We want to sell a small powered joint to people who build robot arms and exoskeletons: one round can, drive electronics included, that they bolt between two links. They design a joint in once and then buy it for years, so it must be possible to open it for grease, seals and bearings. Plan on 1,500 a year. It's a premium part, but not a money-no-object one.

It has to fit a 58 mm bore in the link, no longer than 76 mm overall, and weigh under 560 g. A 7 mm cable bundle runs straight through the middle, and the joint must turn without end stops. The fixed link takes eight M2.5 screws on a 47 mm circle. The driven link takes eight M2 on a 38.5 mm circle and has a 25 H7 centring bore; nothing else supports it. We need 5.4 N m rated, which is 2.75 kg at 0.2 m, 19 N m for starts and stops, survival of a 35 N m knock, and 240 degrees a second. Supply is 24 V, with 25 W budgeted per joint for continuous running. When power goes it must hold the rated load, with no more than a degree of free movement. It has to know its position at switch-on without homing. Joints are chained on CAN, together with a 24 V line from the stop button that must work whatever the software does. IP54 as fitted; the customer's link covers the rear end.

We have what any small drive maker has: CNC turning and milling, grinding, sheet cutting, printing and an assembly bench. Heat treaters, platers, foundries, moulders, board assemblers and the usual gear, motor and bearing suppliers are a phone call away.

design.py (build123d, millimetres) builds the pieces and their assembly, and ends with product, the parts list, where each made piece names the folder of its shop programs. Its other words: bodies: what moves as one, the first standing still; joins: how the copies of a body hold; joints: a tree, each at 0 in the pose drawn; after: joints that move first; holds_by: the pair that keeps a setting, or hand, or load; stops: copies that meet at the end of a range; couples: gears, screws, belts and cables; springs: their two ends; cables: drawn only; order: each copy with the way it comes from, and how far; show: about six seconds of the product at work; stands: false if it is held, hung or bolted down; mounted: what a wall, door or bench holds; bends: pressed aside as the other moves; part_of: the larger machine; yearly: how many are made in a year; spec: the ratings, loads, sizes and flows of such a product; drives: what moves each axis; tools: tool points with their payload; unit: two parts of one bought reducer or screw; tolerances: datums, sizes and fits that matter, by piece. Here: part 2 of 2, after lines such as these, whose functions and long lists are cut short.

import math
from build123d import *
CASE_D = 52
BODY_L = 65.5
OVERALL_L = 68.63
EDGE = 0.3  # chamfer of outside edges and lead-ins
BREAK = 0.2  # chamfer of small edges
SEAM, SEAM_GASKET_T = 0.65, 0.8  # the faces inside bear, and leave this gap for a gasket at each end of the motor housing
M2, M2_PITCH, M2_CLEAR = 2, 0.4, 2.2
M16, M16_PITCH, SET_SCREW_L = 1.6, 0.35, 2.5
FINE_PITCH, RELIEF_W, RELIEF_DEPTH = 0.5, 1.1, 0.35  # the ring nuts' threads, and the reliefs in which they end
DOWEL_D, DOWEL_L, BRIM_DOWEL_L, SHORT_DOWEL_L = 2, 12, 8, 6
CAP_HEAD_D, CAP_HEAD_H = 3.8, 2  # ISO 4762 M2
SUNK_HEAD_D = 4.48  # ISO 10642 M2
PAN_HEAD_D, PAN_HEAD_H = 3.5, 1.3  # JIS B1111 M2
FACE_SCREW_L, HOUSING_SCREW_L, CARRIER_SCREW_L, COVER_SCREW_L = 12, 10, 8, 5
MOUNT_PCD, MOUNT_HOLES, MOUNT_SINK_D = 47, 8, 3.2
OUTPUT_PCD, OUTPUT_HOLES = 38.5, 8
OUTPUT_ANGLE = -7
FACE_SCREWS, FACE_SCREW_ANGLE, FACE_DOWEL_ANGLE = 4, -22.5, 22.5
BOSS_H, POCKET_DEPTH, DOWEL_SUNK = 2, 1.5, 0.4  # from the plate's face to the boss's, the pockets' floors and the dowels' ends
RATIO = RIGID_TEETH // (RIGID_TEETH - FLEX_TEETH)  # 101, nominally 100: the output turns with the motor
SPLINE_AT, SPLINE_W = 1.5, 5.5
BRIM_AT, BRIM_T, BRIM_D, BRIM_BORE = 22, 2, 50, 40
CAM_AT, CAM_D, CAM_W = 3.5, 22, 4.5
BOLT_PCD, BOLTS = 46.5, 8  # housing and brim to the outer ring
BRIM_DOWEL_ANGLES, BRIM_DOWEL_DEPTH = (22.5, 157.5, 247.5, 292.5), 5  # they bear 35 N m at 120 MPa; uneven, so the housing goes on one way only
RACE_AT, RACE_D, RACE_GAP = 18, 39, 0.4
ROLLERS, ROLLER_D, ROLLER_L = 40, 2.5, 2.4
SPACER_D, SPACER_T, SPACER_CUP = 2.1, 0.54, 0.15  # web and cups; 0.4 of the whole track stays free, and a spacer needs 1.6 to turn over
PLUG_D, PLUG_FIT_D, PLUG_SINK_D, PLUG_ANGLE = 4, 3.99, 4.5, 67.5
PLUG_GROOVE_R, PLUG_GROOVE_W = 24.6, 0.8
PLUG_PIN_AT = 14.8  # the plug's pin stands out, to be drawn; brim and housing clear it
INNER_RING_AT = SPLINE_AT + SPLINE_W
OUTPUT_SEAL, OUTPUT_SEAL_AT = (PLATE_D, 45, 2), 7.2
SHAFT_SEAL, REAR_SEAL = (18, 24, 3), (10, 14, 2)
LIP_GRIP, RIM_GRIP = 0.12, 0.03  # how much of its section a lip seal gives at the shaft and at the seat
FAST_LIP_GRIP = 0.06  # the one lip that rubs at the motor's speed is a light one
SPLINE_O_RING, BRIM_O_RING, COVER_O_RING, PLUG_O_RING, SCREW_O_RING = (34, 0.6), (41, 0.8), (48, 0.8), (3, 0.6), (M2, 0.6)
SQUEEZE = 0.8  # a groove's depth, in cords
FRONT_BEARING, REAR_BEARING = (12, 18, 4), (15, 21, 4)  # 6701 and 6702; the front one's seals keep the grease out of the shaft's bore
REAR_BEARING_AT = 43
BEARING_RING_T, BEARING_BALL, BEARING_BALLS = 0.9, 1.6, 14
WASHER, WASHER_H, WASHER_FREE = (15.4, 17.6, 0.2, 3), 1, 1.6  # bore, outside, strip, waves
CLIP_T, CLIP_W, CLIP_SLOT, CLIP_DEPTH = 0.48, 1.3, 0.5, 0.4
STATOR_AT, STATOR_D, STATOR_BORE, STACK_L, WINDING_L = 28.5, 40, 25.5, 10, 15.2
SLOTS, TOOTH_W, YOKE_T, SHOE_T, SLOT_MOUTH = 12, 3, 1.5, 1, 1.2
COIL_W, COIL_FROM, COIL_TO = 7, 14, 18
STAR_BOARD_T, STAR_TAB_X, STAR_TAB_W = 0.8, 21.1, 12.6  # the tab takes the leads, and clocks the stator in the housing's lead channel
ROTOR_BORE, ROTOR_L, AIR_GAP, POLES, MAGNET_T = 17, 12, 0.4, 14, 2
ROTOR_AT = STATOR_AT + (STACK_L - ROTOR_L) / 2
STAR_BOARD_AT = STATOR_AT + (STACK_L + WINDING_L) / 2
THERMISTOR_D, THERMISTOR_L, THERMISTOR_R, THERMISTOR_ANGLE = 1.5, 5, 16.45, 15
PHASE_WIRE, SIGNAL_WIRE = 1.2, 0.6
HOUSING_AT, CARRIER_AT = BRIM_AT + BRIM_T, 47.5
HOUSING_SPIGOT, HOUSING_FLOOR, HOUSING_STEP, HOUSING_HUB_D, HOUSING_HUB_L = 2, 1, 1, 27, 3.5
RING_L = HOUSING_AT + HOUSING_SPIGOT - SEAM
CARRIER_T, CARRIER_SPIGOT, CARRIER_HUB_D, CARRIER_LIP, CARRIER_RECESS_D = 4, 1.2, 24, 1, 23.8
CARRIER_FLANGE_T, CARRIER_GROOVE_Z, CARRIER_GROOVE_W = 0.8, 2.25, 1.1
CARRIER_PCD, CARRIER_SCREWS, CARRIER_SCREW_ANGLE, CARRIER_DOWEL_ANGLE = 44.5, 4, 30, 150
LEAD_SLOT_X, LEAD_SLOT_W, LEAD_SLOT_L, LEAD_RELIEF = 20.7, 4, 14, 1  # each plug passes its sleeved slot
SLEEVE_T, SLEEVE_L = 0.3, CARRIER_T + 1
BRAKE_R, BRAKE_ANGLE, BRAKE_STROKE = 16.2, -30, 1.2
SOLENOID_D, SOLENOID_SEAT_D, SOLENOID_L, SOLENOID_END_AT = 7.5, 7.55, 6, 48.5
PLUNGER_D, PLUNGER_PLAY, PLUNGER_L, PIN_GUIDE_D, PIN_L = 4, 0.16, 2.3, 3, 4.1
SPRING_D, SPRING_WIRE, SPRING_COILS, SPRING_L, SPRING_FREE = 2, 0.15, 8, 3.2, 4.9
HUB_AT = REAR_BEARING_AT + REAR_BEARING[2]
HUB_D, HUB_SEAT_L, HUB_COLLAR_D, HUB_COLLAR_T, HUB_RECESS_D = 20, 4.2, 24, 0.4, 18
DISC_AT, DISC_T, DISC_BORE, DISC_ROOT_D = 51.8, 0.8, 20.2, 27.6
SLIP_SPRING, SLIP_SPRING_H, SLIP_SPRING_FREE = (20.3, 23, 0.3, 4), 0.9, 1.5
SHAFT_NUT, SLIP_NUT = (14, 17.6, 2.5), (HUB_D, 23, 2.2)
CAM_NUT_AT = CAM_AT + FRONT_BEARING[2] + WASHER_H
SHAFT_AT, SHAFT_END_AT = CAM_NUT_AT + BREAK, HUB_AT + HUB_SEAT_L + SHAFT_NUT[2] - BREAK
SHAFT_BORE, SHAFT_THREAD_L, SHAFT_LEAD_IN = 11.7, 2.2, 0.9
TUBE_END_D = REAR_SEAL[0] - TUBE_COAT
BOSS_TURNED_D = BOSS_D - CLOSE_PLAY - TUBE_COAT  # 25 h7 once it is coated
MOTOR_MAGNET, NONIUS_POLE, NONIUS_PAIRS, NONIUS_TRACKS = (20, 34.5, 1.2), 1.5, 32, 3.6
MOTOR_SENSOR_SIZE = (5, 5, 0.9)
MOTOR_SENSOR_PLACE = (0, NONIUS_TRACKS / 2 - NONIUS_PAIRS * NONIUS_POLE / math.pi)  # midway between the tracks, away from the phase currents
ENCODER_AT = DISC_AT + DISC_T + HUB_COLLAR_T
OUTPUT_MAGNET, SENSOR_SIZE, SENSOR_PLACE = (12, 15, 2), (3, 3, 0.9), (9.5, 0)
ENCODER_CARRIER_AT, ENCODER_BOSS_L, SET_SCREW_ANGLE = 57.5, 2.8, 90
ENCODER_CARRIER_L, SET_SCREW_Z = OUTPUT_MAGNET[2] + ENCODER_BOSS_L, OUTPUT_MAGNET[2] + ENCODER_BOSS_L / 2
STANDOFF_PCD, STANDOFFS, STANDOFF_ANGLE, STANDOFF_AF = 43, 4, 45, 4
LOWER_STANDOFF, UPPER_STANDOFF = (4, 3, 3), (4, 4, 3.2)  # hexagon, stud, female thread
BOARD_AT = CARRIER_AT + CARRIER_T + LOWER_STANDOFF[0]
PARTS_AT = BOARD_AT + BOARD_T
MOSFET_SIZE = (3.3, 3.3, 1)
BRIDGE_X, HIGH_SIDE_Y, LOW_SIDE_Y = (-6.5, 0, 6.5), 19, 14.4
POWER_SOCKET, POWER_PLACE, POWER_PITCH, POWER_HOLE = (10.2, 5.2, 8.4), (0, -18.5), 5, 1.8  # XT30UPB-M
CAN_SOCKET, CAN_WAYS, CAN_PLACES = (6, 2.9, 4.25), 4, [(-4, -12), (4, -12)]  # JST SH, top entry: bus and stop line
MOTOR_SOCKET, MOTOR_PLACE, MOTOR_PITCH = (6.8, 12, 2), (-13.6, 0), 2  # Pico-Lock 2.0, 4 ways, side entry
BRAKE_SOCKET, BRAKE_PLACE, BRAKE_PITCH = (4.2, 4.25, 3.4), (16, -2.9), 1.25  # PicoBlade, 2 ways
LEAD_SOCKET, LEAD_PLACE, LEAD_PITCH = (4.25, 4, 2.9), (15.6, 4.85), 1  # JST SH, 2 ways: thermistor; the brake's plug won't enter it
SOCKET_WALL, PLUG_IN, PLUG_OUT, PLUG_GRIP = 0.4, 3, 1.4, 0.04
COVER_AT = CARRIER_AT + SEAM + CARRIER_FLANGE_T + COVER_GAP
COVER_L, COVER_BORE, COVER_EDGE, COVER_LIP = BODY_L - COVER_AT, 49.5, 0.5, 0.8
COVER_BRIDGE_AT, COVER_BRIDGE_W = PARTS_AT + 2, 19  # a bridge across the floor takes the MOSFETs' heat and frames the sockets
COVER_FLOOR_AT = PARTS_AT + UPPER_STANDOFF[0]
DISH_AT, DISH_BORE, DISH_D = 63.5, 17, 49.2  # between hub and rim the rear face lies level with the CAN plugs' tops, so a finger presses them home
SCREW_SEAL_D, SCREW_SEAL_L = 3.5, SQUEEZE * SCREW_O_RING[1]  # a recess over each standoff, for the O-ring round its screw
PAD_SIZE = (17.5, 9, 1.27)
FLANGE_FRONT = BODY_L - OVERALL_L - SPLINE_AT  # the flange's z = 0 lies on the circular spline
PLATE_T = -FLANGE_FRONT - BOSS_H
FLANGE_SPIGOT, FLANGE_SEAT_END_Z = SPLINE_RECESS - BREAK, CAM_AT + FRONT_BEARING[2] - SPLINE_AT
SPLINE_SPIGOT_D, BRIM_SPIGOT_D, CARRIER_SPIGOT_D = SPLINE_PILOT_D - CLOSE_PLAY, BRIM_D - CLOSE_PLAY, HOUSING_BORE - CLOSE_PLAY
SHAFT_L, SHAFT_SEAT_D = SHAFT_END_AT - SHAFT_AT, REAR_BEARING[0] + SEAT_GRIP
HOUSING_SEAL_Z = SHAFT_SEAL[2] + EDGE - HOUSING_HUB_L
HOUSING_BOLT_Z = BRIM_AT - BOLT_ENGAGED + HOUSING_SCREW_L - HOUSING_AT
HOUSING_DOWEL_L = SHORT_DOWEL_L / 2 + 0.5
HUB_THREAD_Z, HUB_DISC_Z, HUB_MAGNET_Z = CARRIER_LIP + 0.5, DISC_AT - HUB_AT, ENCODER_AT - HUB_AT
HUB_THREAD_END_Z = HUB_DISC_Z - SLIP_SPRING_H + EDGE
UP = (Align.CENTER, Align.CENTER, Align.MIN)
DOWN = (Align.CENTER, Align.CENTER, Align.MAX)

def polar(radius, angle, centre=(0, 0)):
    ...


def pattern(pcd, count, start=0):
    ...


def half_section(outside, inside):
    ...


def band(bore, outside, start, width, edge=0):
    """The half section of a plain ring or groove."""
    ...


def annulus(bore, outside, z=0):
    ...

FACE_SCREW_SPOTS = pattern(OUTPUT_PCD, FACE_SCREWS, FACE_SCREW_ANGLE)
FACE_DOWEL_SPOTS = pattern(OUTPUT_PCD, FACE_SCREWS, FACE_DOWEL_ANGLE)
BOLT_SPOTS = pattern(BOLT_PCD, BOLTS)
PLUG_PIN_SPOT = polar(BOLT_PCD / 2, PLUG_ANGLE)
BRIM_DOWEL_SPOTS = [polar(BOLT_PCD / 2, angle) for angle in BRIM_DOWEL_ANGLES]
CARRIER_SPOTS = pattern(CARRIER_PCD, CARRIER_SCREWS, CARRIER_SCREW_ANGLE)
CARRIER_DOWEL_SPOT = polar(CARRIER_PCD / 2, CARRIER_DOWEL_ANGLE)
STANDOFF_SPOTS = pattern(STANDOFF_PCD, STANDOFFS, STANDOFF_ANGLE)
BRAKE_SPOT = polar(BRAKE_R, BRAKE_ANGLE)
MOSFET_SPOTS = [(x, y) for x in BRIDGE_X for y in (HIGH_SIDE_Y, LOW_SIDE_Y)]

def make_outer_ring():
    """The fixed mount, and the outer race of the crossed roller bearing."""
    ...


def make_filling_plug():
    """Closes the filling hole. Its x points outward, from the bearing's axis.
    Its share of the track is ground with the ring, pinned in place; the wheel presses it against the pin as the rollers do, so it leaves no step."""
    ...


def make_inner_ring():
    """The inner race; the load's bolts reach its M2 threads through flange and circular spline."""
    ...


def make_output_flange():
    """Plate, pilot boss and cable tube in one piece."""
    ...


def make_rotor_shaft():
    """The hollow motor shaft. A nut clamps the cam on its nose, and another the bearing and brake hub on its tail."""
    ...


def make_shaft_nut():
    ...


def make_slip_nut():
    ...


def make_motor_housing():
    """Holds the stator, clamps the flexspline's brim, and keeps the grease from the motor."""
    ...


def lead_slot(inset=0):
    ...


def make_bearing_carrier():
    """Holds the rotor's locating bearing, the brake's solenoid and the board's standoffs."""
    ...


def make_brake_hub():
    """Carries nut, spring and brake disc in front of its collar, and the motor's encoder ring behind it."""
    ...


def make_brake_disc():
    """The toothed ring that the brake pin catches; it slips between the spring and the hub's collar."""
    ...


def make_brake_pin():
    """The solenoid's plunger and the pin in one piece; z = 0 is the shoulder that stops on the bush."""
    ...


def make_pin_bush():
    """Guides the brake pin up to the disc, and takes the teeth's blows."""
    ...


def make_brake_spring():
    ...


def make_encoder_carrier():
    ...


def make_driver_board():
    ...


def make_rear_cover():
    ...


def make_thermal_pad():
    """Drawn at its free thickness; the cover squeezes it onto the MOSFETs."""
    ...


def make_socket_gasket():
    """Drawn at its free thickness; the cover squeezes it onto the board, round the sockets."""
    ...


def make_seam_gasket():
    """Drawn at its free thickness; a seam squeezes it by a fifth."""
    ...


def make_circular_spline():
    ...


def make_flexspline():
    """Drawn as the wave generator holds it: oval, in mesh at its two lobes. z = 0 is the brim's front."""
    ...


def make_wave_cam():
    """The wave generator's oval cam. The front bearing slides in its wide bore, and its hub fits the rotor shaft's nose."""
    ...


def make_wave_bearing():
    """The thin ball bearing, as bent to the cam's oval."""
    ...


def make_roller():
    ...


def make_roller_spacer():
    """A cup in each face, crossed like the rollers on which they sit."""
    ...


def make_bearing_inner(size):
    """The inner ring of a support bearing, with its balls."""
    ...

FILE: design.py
def make_bearing_outer(size):
    """The outer ring of a support bearing, with its track and both shields or seals."""
    bore, outside, width = size
    with BuildPart() as ring:
        revolve(band(outside - 2 * BEARING_RING_T, outside, 0, width, 0.15), Axis.Z)
        for z in (0.3, width - 0.5):
            extrude(annulus(bore + 2 * BEARING_RING_T + 0.1, outside - BEARING_RING_T, z), 0.2)
        with Locations((0, 0, width / 2)):
            Torus((bore + outside) / 4, BEARING_BALL / 2 + 0.01, mode=Mode.SUBTRACT)
    return ring.part


def make_lip_seal(size, grip=LIP_GRIP):
    """Drawn at its free size; its back lies on z = 0, and the lip points to +z."""
    shaft, outside, width = size
    section = [(0.3, 0), (0.88, 0), (1 + RIM_GRIP, 0.08), (1 + RIM_GRIP, 0.92), (0.92, 1), (0.72, 1), (0.68, 0.35), (0.45, 0.35), (0.28, 0.85), (0.06, 0.85),
               (-grip, 0.7), (-grip, 0.6), (0.2, 0.25)]
    with BuildPart() as seal:
        with BuildSketch(Plane.XZ):
            Polygon(*[(shaft / 2 + across * (outside - shaft) / 2, along * width) for across, along in section], align=None)
        revolve(axis=Axis.Z)
    return seal.part


def make_o_ring(size):
    bore, cord = size
    with BuildPart() as ring:
        Torus((bore + cord) / 2, cord / 2)
    return ring.part


def make_wave_washer(size, height):
    """Drawn at its working height."""
    bore, outside, strip, waves = size
    rise = (height - strip) / 2
    rims = [Edge.make_spline([(*polar(d / 2, a), rise + rise * math.cos(math.radians(waves * a))) for a in range(0, 360, 5)], periodic=True) for d in (bore, outside)]
    with BuildPart() as washer:
        extrude(Face.make_surface_from_curves(*rims), amount=strip, dir=(0, 0, 1))
    return washer.part


def make_retaining_ring(bore):
    with BuildPart() as ring:
        extrude(annulus(bore, bore + 2 * CLIP_W), CLIP_T)
        Box(CASE_D, 2.5, 2, align=(Align.MAX, Align.CENTER, Align.CENTER), mode=Mode.SUBTRACT)
    return ring.part


# ---- Bought pieces: motor, brake and encoders
def make_stator_stack():
    with BuildPart() as stack:
        with BuildSketch():
            add(annulus(STATOR_D - 2 * YOKE_T, STATOR_D))
            add(annulus(STATOR_BORE, STATOR_BORE + 2 * SHOE_T))
            with PolarLocations((COIL_FROM + COIL_TO) / 2, SLOTS):
                Rectangle(COIL_TO - COIL_FROM + 2 * SHOE_T, TOOTH_W)
            with PolarLocations((STATOR_BORE + SHOE_T) / 2, SLOTS, 180 / SLOTS):
                Rectangle(2 * SHOE_T, SLOT_MOUTH, mode=Mode.SUBTRACT)
        extrude(amount=STACK_L)
        chamfer(stack.edges().filter_by(GeomType.CIRCLE).group_by(SortBy.RADIUS)[-1], 0.15)
    return stack.part


def make_stator_winding():
    """A coil on each tooth; z = 0 is the stack's front."""
    with BuildPart() as winding:
        for k in range(SLOTS):
            with BuildSketch(Plane((*polar(COIL_FROM, 360 * k / SLOTS), STACK_L / 2), x_dir=(0, 0, 1), z_dir=(*polar(1, 360 * k / SLOTS), 0))):
                RectangleRounded(WINDING_L, COIL_W, COIL_W / 2 - 1)
                Rectangle(STACK_L, TOOTH_W, mode=Mode.SUBTRACT)
            extrude(amount=COIL_TO - COIL_FROM)
    return winding.part


def make_star_board():
    """The stator's ring that links its coils and takes the phase leads."""
    with BuildPart() as board:
        with BuildSketch():
            Circle(COIL_TO)
            RectangleRounded(STAR_TAB_X, STAR_TAB_W, 0.5, align=(Align.MAX, Align.CENTER))
            Circle(COIL_FROM, mode=Mode.SUBTRACT)
        extrude(amount=STAR_BOARD_T)
    return board.part


def make_thermistor():
    with BuildPart() as bead:
        Cylinder(THERMISTOR_D / 2, THERMISTOR_L, align=DOWN)
        fillet(bead.edges().sort_by(Axis.Z)[0], 0.5)
    return bead.part


def make_motor_rotor():
    outside = STATOR_BORE - 2 * AIR_GAP
    with BuildPart() as rotor:
        revolve(band(ROTOR_BORE, outside, 0, ROTOR_L, 0.15), Axis.Z)
        with PolarLocations(outside / 2, POLES):  # between the magnets
            Box(2 * MAGNET_T, 0.8, ROTOR_L, align=UP, mode=Mode.SUBTRACT)
    return rotor.part


def make_solenoid():
    """Coil, shell and fixed core with its brass residual shim; z = 0 is the mouth, and the core has a seat for the spring."""
    with BuildPart() as solenoid:
        Cylinder(SOLENOID_D / 2, SOLENOID_L, align=DOWN)
        chamfer(solenoid.edges().filter_by(GeomType.CIRCLE), EDGE)
        CounterBoreHole(SPRING_D / 2 + 0.1, (PLUNGER_D + PLUNGER_PLAY) / 2, PLUNGER_L + BRAKE_STROKE, PLUNGER_L + SPRING_L)
    return solenoid.part


def make_lead_sleeve():
    """A length of soft tube, as it lies in its slot."""
    with BuildPart() as sleeve:
        extrude(lead_slot() - lead_slot(SLEEVE_T), SLEEVE_L)
    return sleeve.part


def make_magnet_ring(size):
    bore, outside, thickness = size
    with BuildPart() as ring:
        revolve(band(bore, outside, 0, thickness, 0.15), Axis.Z)
    return ring.part


# ---- Bought pieces: on the board
def make_chip(size):
    with BuildPart() as chip:
        Box(*size, align=UP)
    return chip.part


def make_power_socket():
    """XT30: two pins in a shroud whose bevelled end keys the plug."""
    long, wide, high = POWER_SOCKET
    with BuildPart() as socket:
        with BuildSketch():
            RectangleRounded(long, wide, 0.5)
        extrude(amount=high)
        with BuildSketch(Plane.XY.offset(high)) as mouth:
            Rectangle(long - 1.2, wide - 1.2)
            chamfer(mouth.vertices().group_by(Axis.X)[0], 1.1)
        extrude(amount=-5.5, mode=Mode.SUBTRACT)
        with GridLocations(POWER_PITCH, 0, 2, 1):
            Cylinder(1, high - 1, align=UP)
    return socket.part


def make_can_socket():
    long, wide, high = CAN_SOCKET
    with BuildPart() as socket:
        with BuildSketch():
            RectangleRounded(long, wide, 0.3)
        extrude(amount=high)
        with Locations((0, 0, high)):
            Box(long - 2 * SOCKET_WALL, wide - 2 * SOCKET_WALL, PLUG_IN, align=DOWN, mode=Mode.SUBTRACT)
        with Locations((0, 0.3)):  # the blades stand off centre, which keys the plug
            with GridLocations(LEAD_PITCH, 0, CAN_WAYS, 1):
                Box(0.25, 0.6, high - 0.8, align=UP)
    return socket.part


def plug_section(size, grip):
    """What a side-entry socket takes, at its mouth; one bevelled corner keys it."""
    deep, wide, high = size
    with BuildSketch(Plane.YZ.offset(deep / 2)) as section:
        with Locations((0, high / 2)):
            Rectangle(wide - 2 * SOCKET_WALL + grip, high - SOCKET_WALL + grip)
        chamfer(section.vertices().group_by(Axis.X)[0].sort_by(Axis.Y)[0], 0.4)
    return section.sketch


def make_side_socket(size):
    """Its mouth looks toward +x."""
    with BuildPart() as socket:
        Box(*size, align=UP)
        extrude(plug_section(size, 0), PLUG_IN, dir=(-1, 0, 0), mode=Mode.SUBTRACT)
    return socket.part


def make_side_plug(size):
    deep, wide, high = size
    with BuildPart() as plug:
        extrude(plug_section(size, PLUG_GRIP), PLUG_IN, dir=(-1, 0, 0))
        with Locations((deep / 2, 0, high / 2)):
            Box(PLUG_OUT, wide, high - SOCKET_WALL, align=(Align.MIN, Align.CENTER, Align.CENTER))
    return plug.part


# ---- Bought pieces: fasteners
def shank(length):
    return half_section([(M2, -length, 0.24), (M2, 0)], [(0, -length), (0, 0)])


def make_cap_screw(length):
    with BuildPart() as screw:
        revolve(shank(length), Axis.Z)
        revolve(half_section([(CAP_HEAD_D, 0), (CAP_HEAD_D, CAP_HEAD_H, BREAK)], [(0, 0), (0, CAP_HEAD_H)]), Axis.Z)
        with BuildSketch(Plane.XY.offset(CAP_HEAD_H)):
            RegularPolygon(0.75, 6, major_radius=False)
        extrude(amount=-1.1, mode=Mode.SUBTRACT)
    return screw.part


def make_cover_screw():
    with BuildPart() as screw:
        revolve(shank(COVER_SCREW_L), Axis.Z)
        Cone(M2 / 2, SUNK_HEAD_D / 2, (SUNK_HEAD_D - M2) / 2, align=DOWN)
        with BuildSketch():
            RegularPolygon(0.65, 6, major_radius=False)
        extrude(amount=-0.9, mode=Mode.SUBTRACT)
    return screw.part


def make_face_screw():
    with BuildPart() as screw:
        Cylinder(PAN_HEAD_D / 2, PAN_HEAD_H, align=UP)
        fillet(screw.edges().sort_by(Axis.Z)[-1], 0.55)
        revolve(shank(FACE_SCREW_L), Axis.Z)
        for plane in (Plane.XZ, Plane.YZ):  # cross recess
            with BuildSketch(plane):
                Polygon((-1.15, PAN_HEAD_H), (-0.4, BREAK), (0.4, BREAK), (1.15, PAN_HEAD_H), align=None)
            extrude(amount=0.28, both=True, mode=Mode.SUBTRACT)
        with Locations((0, 0, PAN_HEAD_H)):
            Cone(0.3, 0.7, PAN_HEAD_H - BREAK, align=DOWN, mode=Mode.SUBTRACT)
    return screw.part


def make_set_screw():
    with BuildPart() as screw:
        Cylinder(M16 / 2, SET_SCREW_L, align=DOWN)
        chamfer(screw.edges().sort_by(Axis.Z)[0], BREAK)
        with BuildSketch():
            RegularPolygon(0.35, 6, major_radius=False)
        extrude(amount=-1, mode=Mode.SUBTRACT)
    return screw.part


def make_dowel(length):
    with BuildPart() as dowel:
        Cylinder(DOWEL_D / 2, length, align=UP)
        chamfer(dowel.edges().filter_by(GeomType.CIRCLE), BREAK)
    return dowel.part


def make_standoff(size):
    high, stud, thread = size
    with BuildPart() as standoff:
        with BuildSketch():
            RegularPolygon(STANDOFF_AF / 2, 6, major_radius=False, rotation=30)
        extrude(amount=high)
        revolve(shank(stud), Axis.Z)
        with Locations((0, 0, high)):
            Hole(M2 / 2, thread)
    return standoff.part


# ---- Places: the axis runs along y, and the output looks toward -y
def at(station, spot=(0, 0), angle=0):
    return Location((0, 0, CASE_D / 2), (-90, 0, 0)) * Location((*spot, station), (0, 0, angle))


def on_output(station, spot=(0, 0)):
    return at(0, angle=OUTPUT_ANGLE) * Location((*spot, station))


def point(station, spot=(0, 0)):
    return list(at(station, spot).position)


def way(x, y, z):
    return list((at(z, (x, y)).position - at(0).position).normalized())


TRACK_STEP = 180 / ROLLERS  # rollers and spacers take turns, counted from the filling hole
FLIP = Rot(180, 0, 0)


def in_track(k):
    return at(RACE_AT, angle=PLUG_ANGLE + k * TRACK_STEP) * Pos(RACE_D / 2, 0, 0)


def between_rollers(k):
    """A spacer lies on the shortest line between its two rollers' axes: a little inside their circle, and leaning."""
    sine, side = math.sin(math.radians(TRACK_STEP)), (-1) ** k
    inward = RACE_D / 2 * (1 - math.sqrt(1 - sine ** 2) / (1 + sine ** 2))
    return in_track(2 * k + 1) * Pos(-inward, 0, 0) * Rot(90 + side * math.degrees(math.atan(sine)), 0, 0) * Rot(0, 0, side * 45)


if __name__ == "__main__":
    roller, spacer, dowel, face_screw, cover_screw = make_roller(), make_roller_spacer(), make_dowel(DOWEL_L), make_face_screw(), make_cover_screw()
    housing_screw, carrier_screw = make_cap_screw(HOUSING_SCREW_L), make_cap_screw(CARRIER_SCREW_L)
    lower_standoff, upper_standoff = make_standoff(LOWER_STANDOFF), make_standoff(UPPER_STANDOFF)
    mosfet, can_socket, lead_sleeve, shaft_nut, brim_dowel = make_chip(MOSFET_SIZE), make_can_socket(), make_lead_sleeve(), make_shaft_nut(), make_dowel(BRIM_DOWEL_L)
    seam_gasket, spline_o_ring, brim_o_ring, screw_o_ring = make_seam_gasket(), make_o_ring(SPLINE_O_RING), make_o_ring(BRIM_O_RING), make_o_ring(SCREW_O_RING)
    assembly = Compound(children=[
        at(0) * make_outer_ring(),  # Outer ring-1
        at(OUTPUT_SEAL_AT) * make_lip_seal(OUTPUT_SEAL),  # Output seal-1
        on_output(INNER_RING_AT) * make_inner_ring(),  # Inner ring-1
        *[in_track(2 * k) * Rot(0, 45 + 90 * (k % 2), 0) * roller for k in range(ROLLERS)],  # Roller
        *[between_rollers(k) * spacer for k in range(ROLLERS)],  # Roller spacer
        at(RACE_AT, angle=PLUG_ANGLE) * make_filling_plug(),  # Filling plug-1
        at(RACE_AT, angle=PLUG_ANGLE) * Pos(PLUG_GROOVE_R + PLUG_GROOVE_W / 2, 0, 0) * Rot(0, 90, 0) * make_o_ring(PLUG_O_RING),  # Plug O-ring-1
        at(PLUG_PIN_AT, PLUG_PIN_SPOT) * dowel,  # Plug pin-1
        *[at(BRIM_AT - BRIM_DOWEL_DEPTH + BREAK, spot) * brim_dowel for spot in BRIM_DOWEL_SPOTS],  # Brim dowel
        *[on_output(SPLINE_AT - PLATE_T + DOWEL_SUNK, spot) * dowel for spot in FACE_DOWEL_SPOTS],  # Output dowel
        on_output(SPLINE_AT) * make_circular_spline(),  # Circular spline-1
        *[at(face + side * SQUEEZE * SPLINE_O_RING[1] / 2) * spline_o_ring for face, side in ((INNER_RING_AT, -1), (SPLINE_AT, 1))],  # Spline O-ring
        at(BRIM_AT) * make_flexspline(),  # Flexspline-1
        *[at(face + SQUEEZE * BRIM_O_RING[1] / 2) * brim_o_ring for face in (BRIM_AT, HOUSING_AT)],  # Brim O-ring
        on_output(SPLINE_AT) * make_output_flange(),  # Output flange-1
        *[on_output(SPLINE_AT - PLATE_T + POCKET_DEPTH, spot) * Rot(0, 0, FACE_SCREW_ANGLE) * FLIP * face_screw for spot in FACE_SCREW_SPOTS],  # Face screw
        at(SHAFT_AT) * make_rotor_shaft(),  # Rotor shaft-1
        at(CAM_NUT_AT + SHAFT_NUT[2]) * FLIP * shaft_nut,  # Shaft nut-1
        at(HUB_AT + HUB_SEAT_L) * shaft_nut,  # Shaft nut-2
        at(CAM_AT) * make_wave_cam(),  # Wave generator cam-1
        at(CAM_AT) * make_wave_bearing(),  # Wave generator bearing-1
        at(CAM_AT) * make_bearing_inner(FRONT_BEARING),  # Front bearing inner ring-1
        at(CAM_AT) * make_bearing_outer(FRONT_BEARING),  # Front bearing outer ring-1
        at(CAM_AT + FRONT_BEARING[2], angle=30) * make_wave_washer(WASHER, WASHER_H),  # Wave washer-1
        at(HOUSING_AT) * make_motor_housing(),  # Motor housing-1
        at(HOUSING_AT + HOUSING_SEAL_Z) * FLIP * make_lip_seal(SHAFT_SEAL, FAST_LIP_GRIP),  # Shaft seal-1
        *[at(HOUSING_AT + HOUSING_BOLT_Z, spot) * housing_screw for spot in BOLT_SPOTS],  # Housing screw
        at(STATOR_AT) * make_stator_stack(),  # Stator stack-1
        at(STATOR_AT) * make_stator_winding(),  # Stator winding-1
        at(STAR_BOARD_AT) * make_star_board(),  # Stator connection ring-1
        at(STAR_BOARD_AT, polar(THERMISTOR_R, THERMISTOR_ANGLE)) * make_thermistor(),  # Thermistor-1
        at(ROTOR_AT) * make_motor_rotor(),  # Motor rotor-1
        at(CARRIER_AT - HOUSING_DOWEL_L + BREAK, CARRIER_DOWEL_SPOT) * make_dowel(SHORT_DOWEL_L),  # Carrier dowel-1
        at(CARRIER_AT) * make_bearing_carrier(),  # Bearing carrier-1
        at(CARRIER_AT + CARRIER_GROOVE_Z + CARRIER_GROOVE_W / 2) * make_o_ring(COVER_O_RING),  # Cover O-ring-1
        *[at(CARRIER_AT, spot) * lead_sleeve for spot in pattern(2 * LEAD_SLOT_X, 2)],  # Lead sleeve
        *[at(CARRIER_AT + CARRIER_T, spot) * carrier_screw for spot in CARRIER_SPOTS],  # Carrier screw
        at(REAR_BEARING_AT) * make_bearing_inner(REAR_BEARING),  # Rear bearing inner ring-1
        at(REAR_BEARING_AT) * make_bearing_outer(REAR_BEARING),  # Rear bearing outer ring-1
        at(REAR_BEARING_AT - CLIP_T) * make_retaining_ring(REAR_BEARING[1] + 2 * CLIP_DEPTH - 2 * CLIP_W),  # Bore retaining ring-1
        at(SOLENOID_END_AT, BRAKE_SPOT) * make_solenoid(),  # Brake solenoid-1
        at(SOLENOID_END_AT, BRAKE_SPOT) * make_brake_pin(),  # Brake pin-1
        at(SOLENOID_END_AT, BRAKE_SPOT) * make_pin_bush(),  # Pin bush-1
        at(SOLENOID_END_AT - PLUNGER_L - SPRING_L, BRAKE_SPOT) * make_brake_spring(),  # Brake spring-1
        at(HUB_AT) * make_brake_hub(),  # Brake hub-1
        at(DISC_AT) * make_brake_disc(),  # Brake disc-1
        at(DISC_AT - SLIP_SPRING_H) * make_wave_washer(SLIP_SPRING, SLIP_SPRING_H),  # Slip spring-1
        at(DISC_AT - SLIP_SPRING_H) * FLIP * make_slip_nut(),  # Slip nut-1
        at(ENCODER_AT) * make_magnet_ring(MOTOR_MAGNET),  # Motor encoder ring-1
        at(ENCODER_CARRIER_AT) * make_encoder_carrier(),  # Encoder carrier-1
        at(ENCODER_CARRIER_AT + SET_SCREW_Z, angle=SET_SCREW_ANGLE) * Pos(TUBE_END_D / 2 + SET_SCREW_L, 0, 0) * Rot(0, 90, 0) * make_set_screw(),  # Encoder set screw-1
        at(ENCODER_CARRIER_AT) * make_magnet_ring(OUTPUT_MAGNET),  # Output encoder ring-1
        *[at(CARRIER_AT + CARRIER_T, spot) * lower_standoff for spot in STANDOFF_SPOTS],  # Lower standoff
        at(BOARD_AT) * make_driver_board(),  # Driver board-1
        at(BOARD_AT, MOTOR_SENSOR_PLACE) * FLIP * make_chip(MOTOR_SENSOR_SIZE),  # Motor encoder sensor-1
        at(PARTS_AT, SENSOR_PLACE) * make_chip(SENSOR_SIZE),  # Encoder sensor-1
        *[at(PARTS_AT, spot) * mosfet for spot in MOSFET_SPOTS],  # MOSFET
        at(PARTS_AT, POWER_PLACE) * make_power_socket(),  # Power socket-1
        *[at(PARTS_AT, spot) * can_socket for spot in CAN_PLACES],  # CAN socket
        at(PARTS_AT, MOTOR_PLACE, 180) * make_side_socket(MOTOR_SOCKET),  # Motor socket-1
        at(PARTS_AT, MOTOR_PLACE, 180) * make_side_plug(MOTOR_SOCKET),  # Motor plug-1
        at(PARTS_AT, BRAKE_PLACE) * make_side_socket(BRAKE_SOCKET),  # Brake socket-1
        at(PARTS_AT, BRAKE_PLACE) * make_side_plug(BRAKE_SOCKET),  # Brake plug-1
        at(PARTS_AT, LEAD_PLACE) * make_side_socket(LEAD_SOCKET),  # Lead socket-1
        at(PARTS_AT, LEAD_PLACE) * make_side_plug(LEAD_SOCKET),  # Lead plug-1
        *[at(PARTS_AT, spot) * upper_standoff for spot in STANDOFF_SPOTS],  # Upper standoff
        at(COVER_BRIDGE_AT - PAD_SIZE[2], (0, (HIGH_SIDE_Y + LOW_SIDE_Y) / 2)) * make_thermal_pad(),  # Thermal pad-1
        at(PARTS_AT) * make_socket_gasket(),  # Socket gasket-1
        *[at(station + (SEAM - SEAM_GASKET_T) / 2) * seam_gasket for station in (RING_L, CARRIER_AT)],  # Seam gasket
        *[at(COVER_FLOOR_AT + SCREW_SEAL_L / 2, spot) * screw_o_ring for spot in STANDOFF_SPOTS],  # Screw O-ring
        at(COVER_AT) * make_rear_cover(),  # Rear cover-1
        at(BODY_L - COVER_LIP - REAR_SEAL[2]) * make_lip_seal(REAR_SEAL),  # Rear seal-1
        *[at(DISH_AT, spot) * cover_screw for spot in STANDOFF_SPOTS],  # Cover screw
    ])


# ---- The product
FRONT, REAR, FILLING_WAY = [0, -1, 0], [0, 1, 0], way(*polar(1, PLUG_ANGLE), 0)
GEAR_SET = "strain wave reducer, hat component set, pitch diameter 30, 100 to 1, 5.4 N m rated, 19 N m peak"
MOTOR = "frameless torque motor 40 x 10, bore 17, 24 V, 0.125 N m at 3.4 A, 0.35 N m peak, with thermistor"


def copies(name, count):
    return [f"{name}-{k + 1}" for k in range(count)]


def made(folder, material, finish, **more):
    return {"folder": folder, "material": material, "finish": finish, **more}


def bought(name, material, finish, grams, **more):
    return {"bought": name, "material": material, "finish": finish, "grams": grams, **more}


def seal(size, grams):
    return bought("rotary lip seal {} x {} x {}, low-temperature NBR".format(*size), "rubber NBR", "black rubber", grams)


def o_ring(size):
    return {"bought": "ORING {}x{}".format(*size)}  # in low-temperature NBR


def m2_thread(male, start, end):
    return {"male": male, "d": M2, "pitch": M2_PITCH, "from": [0, 0, start], "to": [0, 0, end]}


def fine_thread(male, d, start, end):
    return {"male": male, "d": d, "pitch": FINE_PITCH, "from": [0, 0, start], "to": [0, 0, end]}


def nut(folder, size):
    return made(folder, "free-cutting steel 11SMnPb30", "blackened steel", threads=[fine_thread(False, size[0], 0, size[2])])

def wave_washer(size, free, newtons, grams):
    bore, outside, strip, waves = size
    return bought(f"wave spring washer {outside} x {bore} x {strip}, {waves} waves, free height {free}, {newtons} N", "spring steel", "bright steel", grams, flexible=True)


def standoff(size, grams):
    high, stud, thread = size
    return bought(f"male-female hexagon standoff M2 x {high} + {stud}, {STANDOFF_AF} across flats", "brass", "brass", grams,
                  threads=[m2_thread(True, 0, -stud), m2_thread(False, high, high - thread)])


def pilots(*seats):
    """Round faces that are held close, about the size as drawn: (diameter, z, band)."""
    return {"features": [{"at": [0, d / 2, z], "size": size} for d, z, size in seats]}


def put(names, side, travel):
    return {"put": [names] if isinstance(names, str) else names, "from": side, "travel": travel}


def fill_track():
    """Rollers and spacers go in at the filling hole and are pushed round the track, the farthest first."""
    steps = []
    for k in sorted(range(1 - ROLLERS, ROLLERS + 1), key=abs, reverse=True):
        number, is_spacer = divmod(k % (2 * ROLLERS), 2)
        step = put(f"{'Roller spacer' if is_spacer else 'Roller'}-{number + 1}", FILLING_WAY, 10)
        steps.append({**step, "turn": {"at": point(RACE_AT), "axis": REAR, "angle": -k * TRACK_STEP}} if k else step)
    return steps


def lead(d, finish, start, start_way, plug_x, y, socket, bend):
    """A lead from its source through the carrier's sleeve and the board's notch, and round one bend into its plug."""
    side = math.copysign(1, plug_x)
    mouth, level = plug_x + side * (socket[0] / 2 + PLUG_OUT), PARTS_AT + socket[2] / 2
    return {"d": d, "finish": finish, "through": [
        ["case", start, start_way],
        ["case", point(CARRIER_AT, (side * (LEAD_SLOT_X - LEAD_SLOT_W / 2 + SLEEVE_T + d / 2 + 0.05), y)), way(side * 0.3, 0, 1)],
        ["case", point(level - bend, (mouth + side * bend, y)), REAR],
        ["case", point(level, (mouth, y)), way(-side, 0, 0)]]}


LEADS_AT = STAR_BOARD_AT + STAR_BOARD_T
BRIM_DOWELS = copies("Brim dowel", len(BRIM_DOWEL_ANGLES))
FRONT_BEARING_NAME, REAR_BEARING_NAME = "ball bearing 6701 2RS C3, sealed, 12 x 18 x 4", "ball bearing 6702 ZZ C3, 15 x 21 x 4"
STATOR = ["Stator stack-1", "Stator winding-1", "Stator connection ring-1", "Thermistor-1"]
ON_BOARD = [*copies("MOSFET", 6), "Power socket-1", *copies("CAN socket", 2), "Motor socket-1", "Brake socket-1", "Lead socket-1", "Encoder sensor-1"]

product = {
    "name": "Hollow rotary joint actuator, ratio 100, with brake",
    "yearly": 1500,
    "pieces": {
        "Outer ring": made("outer_ring", "bearing steel 100Cr6", "blackened steel"),
        "Inner ring": made("inner_ring", "bearing steel 100Cr6", "ground steel"),
        "Filling plug": made("filling_plug", "bearing steel 100Cr6", "blackened steel"),
        "Output flange": made("output_flange", "aluminium 7075-T6", "natural anodised aluminium"),
        "Rotor shaft": made("rotor_shaft", "alloy steel 42CrMo4", "ground steel",
                            threads=[fine_thread(True, SHAFT_NUT[0], z, z + SHAFT_THREAD_L) for z in (0, SHAFT_L - SHAFT_THREAD_L)]),
        "Shaft nut": nut("shaft_nut", SHAFT_NUT),
        "Slip nut": nut("slip_nut", SLIP_NUT),
        "Motor housing": made("motor_housing", "aluminium 6061-T6", "black anodised aluminium"),
        "Bearing carrier": made("bearing_carrier", "aluminium 6061-T6", "black anodised aluminium"),
        "Rear cover": made("rear_cover", "aluminium 6061-T6", "black anodised aluminium"),
        "Brake hub": made("brake_hub", "alloy steel 42CrMo4", "blackened steel", threads=[fine_thread(True, HUB_D, HUB_THREAD_Z, HUB_THREAD_END_Z)]),
        "Brake disc": made("brake_disc", "spring steel", "steel"),
        "Brake pin": made("brake_pin", "steel C45", "ground steel"),
        "Pin bush": made("pin_bush", "bearing steel 100Cr6", "ground steel"),
        "Brake spring": made("brake_spring", "spring steel", "steel"),
        "Encoder carrier": made("encoder_carrier", "aluminium 6061-T6", "aluminium"),
        "Driver board": made("driver_board", "FR4", "green"),
        "Thermal pad": made("thermal_pad", "silicone", "#7fa6c9 rubber"),  # filled gap pad, 3 W/(m K)
        "Socket gasket": made("socket_gasket", "foam", "black foam"),  # closed-cell
        "Seam gasket": made("seam_gasket", "rubber NBR", "black rubber"),
        "Circular spline": bought(GEAR_SET, "alloy steel", "grey steel", 24),
        "Flexspline": bought(GEAR_SET, "alloy steel", "bright steel", 15, flexible=True),
        "Wave generator cam": bought(GEAR_SET, "alloy steel", "ground steel", 13),
        "Wave generator bearing": bought(GEAR_SET, "bearing steel", "bright steel", 6),
        "Stator stack": bought(MOTOR, "laminated silicon steel", "steel", 36.9),
        "Stator winding": bought(MOTOR, "copper", "copper", 30),
        "Stator connection ring": bought(MOTOR, "glass epoxy", "green", 1.3),
        "Thermistor": bought(MOTOR, "epoxy", "blue plastic", 0.02),
        "Motor rotor": bought(MOTOR, "steel ring with neodymium magnets", "nickel", 22.4),
        "Roller": bought("bearing roller 2.5 x 2.4, graded", "bearing steel", "bright steel", 0.09),
        "Roller spacer": bought(f"roller separator {SPACER_D} x {SPACER_T}, cupped", "acetal (POM)", "white plastic", 0.003),
        "Front bearing inner ring": bought(FRONT_BEARING_NAME, "bearing steel", "bright steel", 1.3),
        "Front bearing outer ring": bought(FRONT_BEARING_NAME, "bearing steel", "bright steel", 1.7),
        "Rear bearing inner ring": bought(REAR_BEARING_NAME, "bearing steel", "bright steel", 1.6),
        "Rear bearing outer ring": bought(REAR_BEARING_NAME, "bearing steel", "bright steel", 2),
        "Wave washer": wave_washer(WASHER, WASHER_FREE, 9, 0.09),  # preloads both support bearings
        "Slip spring": wave_washer(SLIP_SPRING, SLIP_SPRING_FREE, 50, 0.22),
        "Bore retaining ring": bought("flat wire circlip for a bore of 21", "spring steel", "blackened steel", 0.3, flexible=True),
        "Output seal": seal(OUTPUT_SEAL, 0.4),  # all rubber, a thin section that the seal maker supplies to order
        "Shaft seal": seal(SHAFT_SEAL, 1),  # springless
        "Rear seal": seal(REAR_SEAL, 0.3),
        "Spline O-ring": o_ring(SPLINE_O_RING),
        "Brim O-ring": o_ring(BRIM_O_RING),
        "Cover O-ring": o_ring(COVER_O_RING),
        "Plug O-ring": o_ring(PLUG_O_RING),
        "Screw O-ring": o_ring(SCREW_O_RING),
        "Brake solenoid": bought("tubular pull solenoid 7.5 x 6 without plunger, 6 ohm, 0.3 N at 1.2 mm and 1.25 A, holds on 0.2 W", "steel and copper", "zinc steel", 1.6),
        "Motor encoder ring": bought("nonius encoder magnet ring 34.5 x 20 x 1.2, axial, 32 and 31 pole pairs of 1.5 mm", "bonded ferrite on steel", "dark grey", 4),
        "Output encoder ring": bought("encoder magnet ring 15 x 12 x 2, N35SH, 2 poles, diametral", "sintered neodymium", "nickel", 0.95),
        "Motor encoder sensor": bought("magnetic nonius encoder iC-MU150, absolute, 18 bit, 5 V, DFN 5 x 5", "epoxy", "black plastic", 0.07),
        "Encoder sensor": bought("magnetic angle sensor MA600, 16 bit, 3.3 V, QFN 3 x 3", "epoxy", "black plastic", 0.03),
        "MOSFET": bought("MOSFET CSD19537Q3, 100 V", "epoxy", "black plastic", 0.04),
        "Power socket": bought("power socket XT30UPB-M, 15 A", "PA6", "yellow plastic", 0.9),
        "CAN socket": bought("signal socket JST BM04B-SRSS-TB", "PA6", "ivory plastic", 0.1),
        "Motor socket": bought("motor socket Molex Pico-Lock 2.0, 4 ways, 6.5 A", "PA6", "black plastic", 0.3),
        "Motor plug": bought("motor plug Molex Pico-Lock 2.0, 4 ways, 6.5 A", "PA6", "black plastic", 0.2),
        "Brake socket": bought("signal socket Molex PicoBlade 53261-0271, 125 V, 1 A", "PA6", "ivory plastic", 0.1),
        "Brake plug": bought("signal plug Molex PicoBlade 51021-0200, 125 V, 1 A", "PA6", "white plastic", 0.05),
        "Lead socket": bought("signal socket JST SM02B-SRSS-TB, 1 A", "PA6", "ivory plastic", 0.1),
        "Lead plug": bought("signal plug JST SHR-02V-S, 1 A", "PA6", "white plastic", 0.05),
        "Lead sleeve": bought(f"silicone sleeving, bore 10, wall {SLEEVE_T}, cut to {SLEEVE_L}", "silicone", "#b5482f rubber", 0.05),
        # Every screw, nut and standoff goes in with medium threadlocker
        "Face screw": bought(f"pan head screw JIS B1111 M2x{FACE_SCREW_L}, cross recess", "steel", "blackened steel", 0.35, threads=[m2_thread(True, 0, -FACE_SCREW_L)]),
        "Housing screw": {"bought": f"ISO4762 M2x{HOUSING_SCREW_L}", "finish": "blackened steel"},
        "Carrier screw": {"bought": f"ISO4762 M2x{CARRIER_SCREW_L}", "finish": "blackened steel"},
        "Cover screw": {"bought": f"ISO10642 M2x{COVER_SCREW_L}", "finish": "blackened steel"},
        "Encoder set screw": {"bought": f"ISO4026 M{M16}x{SET_SCREW_L}", "finish": "stainless steel"},
        "Output dowel": {"bought": f"ISO2338 {DOWEL_D}x{DOWEL_L}"},
        "Plug pin": {"bought": f"ISO2338 {DOWEL_D}x{DOWEL_L}"},
        "Brim dowel": {"bought": f"ISO2338 {DOWEL_D}x{BRIM_DOWEL_L}"},
        "Carrier dowel": {"bought": f"ISO2338 {DOWEL_D}x{SHORT_DOWEL_L}"},
        "Lower standoff": standoff(LOWER_STANDOFF, 0.45),
        "Upper standoff": standoff(UPPER_STANDOFF, 0.47),
    },
    "bodies": {
        "case": ["Outer ring-1"],
        "output": ["Inner ring-1", "Circular spline-1", *copies("Spline O-ring", 2), "Output flange-1", "Front bearing inner ring-1", "Encoder carrier-1",
                   "Encoder set screw-1", "Output encoder ring-1", *copies("Face screw", FACE_SCREWS), *copies("Output dowel", FACE_SCREWS),
                   *copies("Roller", ROLLERS), *copies("Roller spacer", ROLLERS)],
        "rotor": ["Rotor shaft-1", *copies("Shaft nut", 2), "Wave generator cam-1", "Wave generator bearing-1", "Front bearing outer ring-1", "Wave washer-1",
                  "Motor rotor-1", "Rear bearing inner ring-1", "Brake hub-1", "Slip spring-1", "Slip nut-1", "Motor encoder ring-1"],
        "brake disc": ["Brake disc-1"],
        "brake pin": ["Brake pin-1"],
    },
    # Glue is retaining compound on dowels, bush and solenoid, and epoxy on stator, rotor and magnet rings. No bond has to be broken to open the actuator.
    "joins": [
        ["Output seal-1", "Outer ring-1", "snap"],  # folded in, it springs into its groove
        ["Plug pin-1", "Outer ring-1", "press"],
        *[[name, "Outer ring-1", "glue"] for name in BRIM_DOWELS],
        *[[name, "Inner ring-1", "glue"] for name in copies("Output dowel", FACE_SCREWS)],
        ["Front bearing inner ring-1", "Output flange-1", "press"],  # the wave washer also keeps it on its shoulder
        ["Shaft seal-1", "Motor housing-1", "press"],
        ["Stator stack-1", "Motor housing-1", "glue"],
        ["Motor rotor-1", "Rotor shaft-1", "glue"],
        ["Carrier dowel-1", "Motor housing-1", "glue"],
        ["Rear bearing inner ring-1", "Rotor shaft-1", "press"],  # between a shoulder and the brake hub
        ["Bore retaining ring-1", "Bearing carrier-1", "snap"],
        ["Pin bush-1", "Bearing carrier-1", "glue"],
        ["Brake solenoid-1", "Bearing carrier-1", "glue"],
        *[[name, "Bearing carrier-1", "glue"] for name in copies("Lead sleeve", 2)],  # with silicone; a dab of it also relieves the leads
        ["Motor encoder ring-1", "Brake hub-1", "glue"],
        ["Output encoder ring-1", "Encoder carrier-1", "glue"],
        *[[name, "Driver board-1", "solder"] for name in [*ON_BOARD, "Motor encoder sensor-1"]],
        ["Motor plug-1", "Motor socket-1", "press"],
        ["Brake plug-1", "Brake socket-1", "press"],
        ["Lead plug-1", "Lead socket-1", "press"],
        ["Thermal pad-1", "Rear cover-1", "glue"],  # by its own tacky face
        ["Rear seal-1", "Rear cover-1", "press"],
    ],
    # The pin is drawn in a gap of the disc. On a tooth it waits until the rotor turns on, which leaves the output half a degree;
    # to release it, the driver first backs the tooth off the pin. Only the stroke is listed
    "joints": [
        {"name": "output", "type": "hinge", "on": "case", "moves": "output", "at": point(RACE_AT), "axis": FRONT, "after": {"brake": BRAKE_STROKE}},
        {"name": "rotor", "type": "hinge", "on": "case", "moves": "rotor", "at": point(REAR_BEARING_AT + REAR_BEARING[2] / 2), "axis": FRONT},
        {"name": "brake", "type": "slide", "on": "case", "moves": "brake pin", "at": point(SOLENOID_END_AT, BRAKE_SPOT), "axis": FRONT, "range": [0, BRAKE_STROKE]},
        {"name": "slip", "type": "hinge", "on": "rotor", "moves": "brake disc", "at": point(DISC_AT + DISC_T / 2), "axis": FRONT,
         "after": {"brake": BRAKE_STROKE}, "holds_by": ["Slip spring-1", "Brake disc-1"]},
    ],
    "stops": [{"joint": "brake", "at": 0, "between": ["Brake pin-1", "Pin bush-1"]},
              {"joint": "brake", "at": BRAKE_STROKE, "between": ["Brake pin-1", "Brake solenoid-1"]}],
    "springs": [{"copy": "Brake spring-1", "from": ["case", point(SOLENOID_END_AT - PLUNGER_L - SPRING_L, BRAKE_SPOT)],
                 "to": ["brake pin", point(SOLENOID_END_AT - PLUNGER_L, BRAKE_SPOT)]}],
    "couples": [{"follows": "rotor", "drive": "output", "ratio": RATIO, "between": ["Wave generator bearing-1", "Circular spline-1"], "unit": True}],
    "bends": [["Flexspline-1", "Wave generator bearing-1"], ["Flexspline-1", "Circular spline-1"]],
    # The motor gives 0.125 N m, and 0.32 at the driver's limit. Shaft seal and bearings drag 0.02 N m, and 0.035 at worst;
    # the rest, through 101 to 1 at 70%, is at least 6.4 and 20.1 N m. The gear's ratings are the limit.
    "drives": [{"joint": "output", "by": ["Stator stack-1", "Motor rotor-1"], "rated": 5.4, "peak": 19, "speed": 240, "brake": True}],
    # The payload is what the rated torque balances at 0.2 m; the arm that would carry it belongs to the robot, so it sits on the flange
    "tools": [{"on": "Output flange-1", "at": point(BODY_L - OVERALL_L), "payload_kg": 2.75}],
    # Rails, all on the driver board:
    #   VBUS     10 to 60 V, 24 V nominal, 7 A peak, through the XT30 (J1): bridges and brake, good for 100 V, and the step-down converter, good for 140 V, behind the
    #            600 W diode D1, which clamps at 97 V. The robot's feed is fused and precharged, and takes the braking energy; above 63 V the controller stops feeding back.
    #   +9V      175 mA from the 250 mA step-down converter U2: regulators U3 and U13, and through Q9 the rail +9V_RUN of the gate drivers U7 to U9 and U14
    #   +5V      65 mA from U13: motor encoder U5
    #   +3V3     100 mA from U3: controller U1, CAN transceiver U4 (J2 in, J3 on), output sensor U6, current amplifiers U10 to U12
    # Motor: bridges Q1 to Q6, 3.4 A all day and 8.6 A peak (6.1 A rms), through J4 and three phase leads of AWG 20.
    # Brake: switch Q7, with gate driver U14 and diode D2, chops VBUS to 1.25 A for 30 ms and then to 0.18 A, through J5 and two leads; without current the spring applies it.
    # Thermistor: input of U1, through J6 and two leads. Encoders: U5 (motor) and U6 (output) read their rings from the board and need no cable.
    # Stop: pin 4 of J2 and J3 chains the line RUN, 24 V from the robot's controller through its stop button. When it drops, Q8 opens the brake's coil
    # and Q9 cuts the gate drivers, whatever the controller does and even while the turning motor keeps VBUS up. No lead crosses the joint.
    "cables": [
        *[lead(PHASE_WIRE, f"{colour} rubber", point(LEADS_AT, (1.5 - STAR_TAB_X, y)), REAR, MOTOR_PLACE[0], y, MOTOR_SOCKET, 3.2 * PHASE_WIRE)
          for colour, y in (("yellow", 1.5 * MOTOR_PITCH), ("red", 0.5 * MOTOR_PITCH), ("blue", -0.5 * MOTOR_PITCH))],
        *[lead(SIGNAL_WIRE, f"{colour} rubber", point(SOLENOID_END_AT - SOLENOID_L + 0.8, polar(SOLENOID_D / 2, angle, BRAKE_SPOT)), way(*polar(1, 55), 0.5),
               BRAKE_PLACE[0], BRAKE_PLACE[1] + y, BRAKE_SOCKET, 5 * SIGNAL_WIRE)
          for colour, angle, y in (("red", 35, -BRAKE_PITCH / 2), ("black", 55, BRAKE_PITCH / 2))],
        *[lead(SIGNAL_WIRE, "white rubber", point(LEADS_AT, polar(THERMISTOR_R, THERMISTOR_ANGLE, (0, y))), REAR,
               LEAD_PLACE[0], LEAD_PLACE[1] + y, LEAD_SOCKET, 5 * SIGNAL_WIRE) for y in (-LEAD_PITCH / 2, LEAD_PITCH / 2)],
    ],
    "order": [
        {"put": ["Outer ring-1"]},
        put("Output seal-1", FRONT, 14),
        put("Inner ring-1", FRONT, 25),
        *fill_track(),
        {"group": "plug", "steps": [{"put": ["Filling plug-1"]}, put("Plug O-ring-1", FILLING_WAY, 4)]},
        put("@plug", FILLING_WAY, 10),
        put("Plug pin-1", REAR, 14),
        put(copies("Output dowel", FACE_SCREWS), FRONT, 14),
        {"group": "spline", "steps": [{"put": ["Circular spline-1"]}, put("Spline O-ring-1", REAR, 5)]},
        put("@spline", FRONT, 12),
        put(BRIM_DOWELS, REAR, 14),
        {"group": "hat", "steps": [{"put": ["Flexspline-1"]}, put("Brim O-ring-1", FRONT, 22)]},
        put("@hat", REAR, 26),
        {"group": "stator", "steps": [{"put": ["Motor housing-1"]}, put("Shaft seal-1", FRONT, 6), put(STATOR, REAR, 26), put("Carrier dowel-1", REAR, 6),
                                     put("Brim O-ring-2", FRONT, 6), put("Seam gasket-1", FRONT, 8)]},
        put("@stator", REAR, 10),
        put(copies("Housing screw", BOLTS), REAR, 34),
        {"group": "carrier", "steps": [{"put": ["Bearing carrier-1"]}, put(["Rear bearing outer ring-1", "Rear bearing inner ring-1"], FRONT, 8),
                                       put("Bore retaining ring-1", FRONT, 4), put("Pin bush-1", FRONT, 12), put("Brake pin-1", FRONT, 12),
                                       put("Brake spring-1", FRONT, 8), put("Brake solenoid-1", FRONT, 10), put(copies("Lead sleeve", 2), REAR, 8),
                                       put("Seam gasket-2", FRONT, 10), put("Cover O-ring-1", REAR, 6)]},
        {"group": "hub", "steps": [{"put": ["Brake hub-1"]}, put("Brake disc-1", FRONT, 8), put("Slip spring-1", FRONT, 8), put("Slip nut-1", FRONT, 6),
                                   put("Motor encoder ring-1", REAR, 4)]},
        # The shaft stands on its shoulder on the bench; the rotor is bonded and cured, and a sleeve presses the bearing on by its inner ring.
        {"group": "rotor unit", "steps": [{"put": ["Rotor shaft-1"]}, put("Motor rotor-1", REAR, 28), put("@carrier", REAR, 14), put("@hub", REAR, 10),
                                          put("Shaft nut-2", REAR, 6)]},
        # It slides in on a mandrel that stands in the circular spline's pilot and passes the shaft's bore, so the magnets can't pull it onto the stator.
        put("@rotor unit", REAR, 46),  # held by the carrier, whose sleeves take the leads with their plugs on; the shaft enters its seal from the back
        put(copies("Carrier screw", CARRIER_SCREWS), REAR, 10),
        put(copies("Lower standoff", STANDOFFS), REAR, 6),
        put(["Wave generator cam-1", "Wave generator bearing-1"], FRONT, 20),  # turned slowly as it enters
        put("Shaft nut-1", FRONT, 14),
        put("Wave washer-1", FRONT, 12),
        {"group": "flange", "steps": [{"put": ["Output flange-1"]}, put(["Front bearing outer ring-1", "Front bearing inner ring-1"], REAR, 66),
                                      put("Spline O-ring-2", REAR, 66)]},
        put("@flange", FRONT, 70),
        put(copies("Face screw", FACE_SCREWS), FRONT, 16),
        {"group": "driver", "steps": [{"put": ["Driver board-1"]}, put("Motor encoder sensor-1", FRONT, 4), put(ON_BOARD, REAR, 4)]},
        put("@driver", REAR, 14),
        {"group": "encoder", "steps": [{"put": ["Encoder carrier-1"]}, put("Output encoder ring-1", FRONT, 4)]},
        put("@encoder", REAR, 12),
        put("Encoder set screw-1", way(*polar(1, SET_SCREW_ANGLE), 0), 6),
        put(copies("Upper standoff", STANDOFFS), REAR, 8),
        put("Motor plug-1", [-1, 0, 0], 8),
        put(["Brake plug-1", "Lead plug-1"], [1, 0, 0], 8),
        put("Socket gasket-1", REAR, 10),
        {"group": "cover", "steps": [{"put": ["Rear cover-1"]}, put(["Rear seal-1", "Thermal pad-1", *copies("Screw O-ring", STANDOFFS)], FRONT, 18)]},
        put("@cover", REAR, 20),
        put(copies("Cover screw", STANDOFFS), REAR, 8),
    ],
    "show": [{"move": {"brake": BRAKE_STROKE}, "seconds": 0.3}, {"move": {"output": 180}, "seconds": 1.5}, {"move": {"output": -180}, "seconds": 2.4},
             {"move": {"output": 0}, "seconds": 1.5}, {"move": {"brake": 0}, "seconds": 0.3}],
    "tolerances": {"Output flange": pilots((SPLINE_SPIGOT_D, FLANGE_SPIGOT / 2, "js6"), (BOSS_TURNED_D, FLANGE_FRONT + BOSS_H / 2, "js7")),
                   "Motor housing": pilots((BRIM_SPIGOT_D, HOUSING_SPIGOT / 2, "js6")),
                   "Bearing carrier": pilots((CARRIER_SPIGOT_D, -CARRIER_SPIGOT / 2, "js6"))},
    "stands": False,
    "mounted": ["Outer ring-1"],
    "part_of": "robot arm",
    # The case is closed: at rated load its heat leaves through the mounting face into the robot's link, which is left out
    # IP54 is that of the mounted joint: the robot's link covers the sockets, foam frames them, and the board is coated
    "spec": {"size": [CASE_D, OVERALL_L, CASE_D], "grams": 500, "volts": 24, "watts": 25, "ip": 54,
             "mates": [["Outer ring-1", f"PCD {MOUNT_PCD}"], ["Output flange-1", f"PCD {OUTPUT_PCD}"]],
             "loads": [{"joint": "output", "newton_metres": 35}]},
}
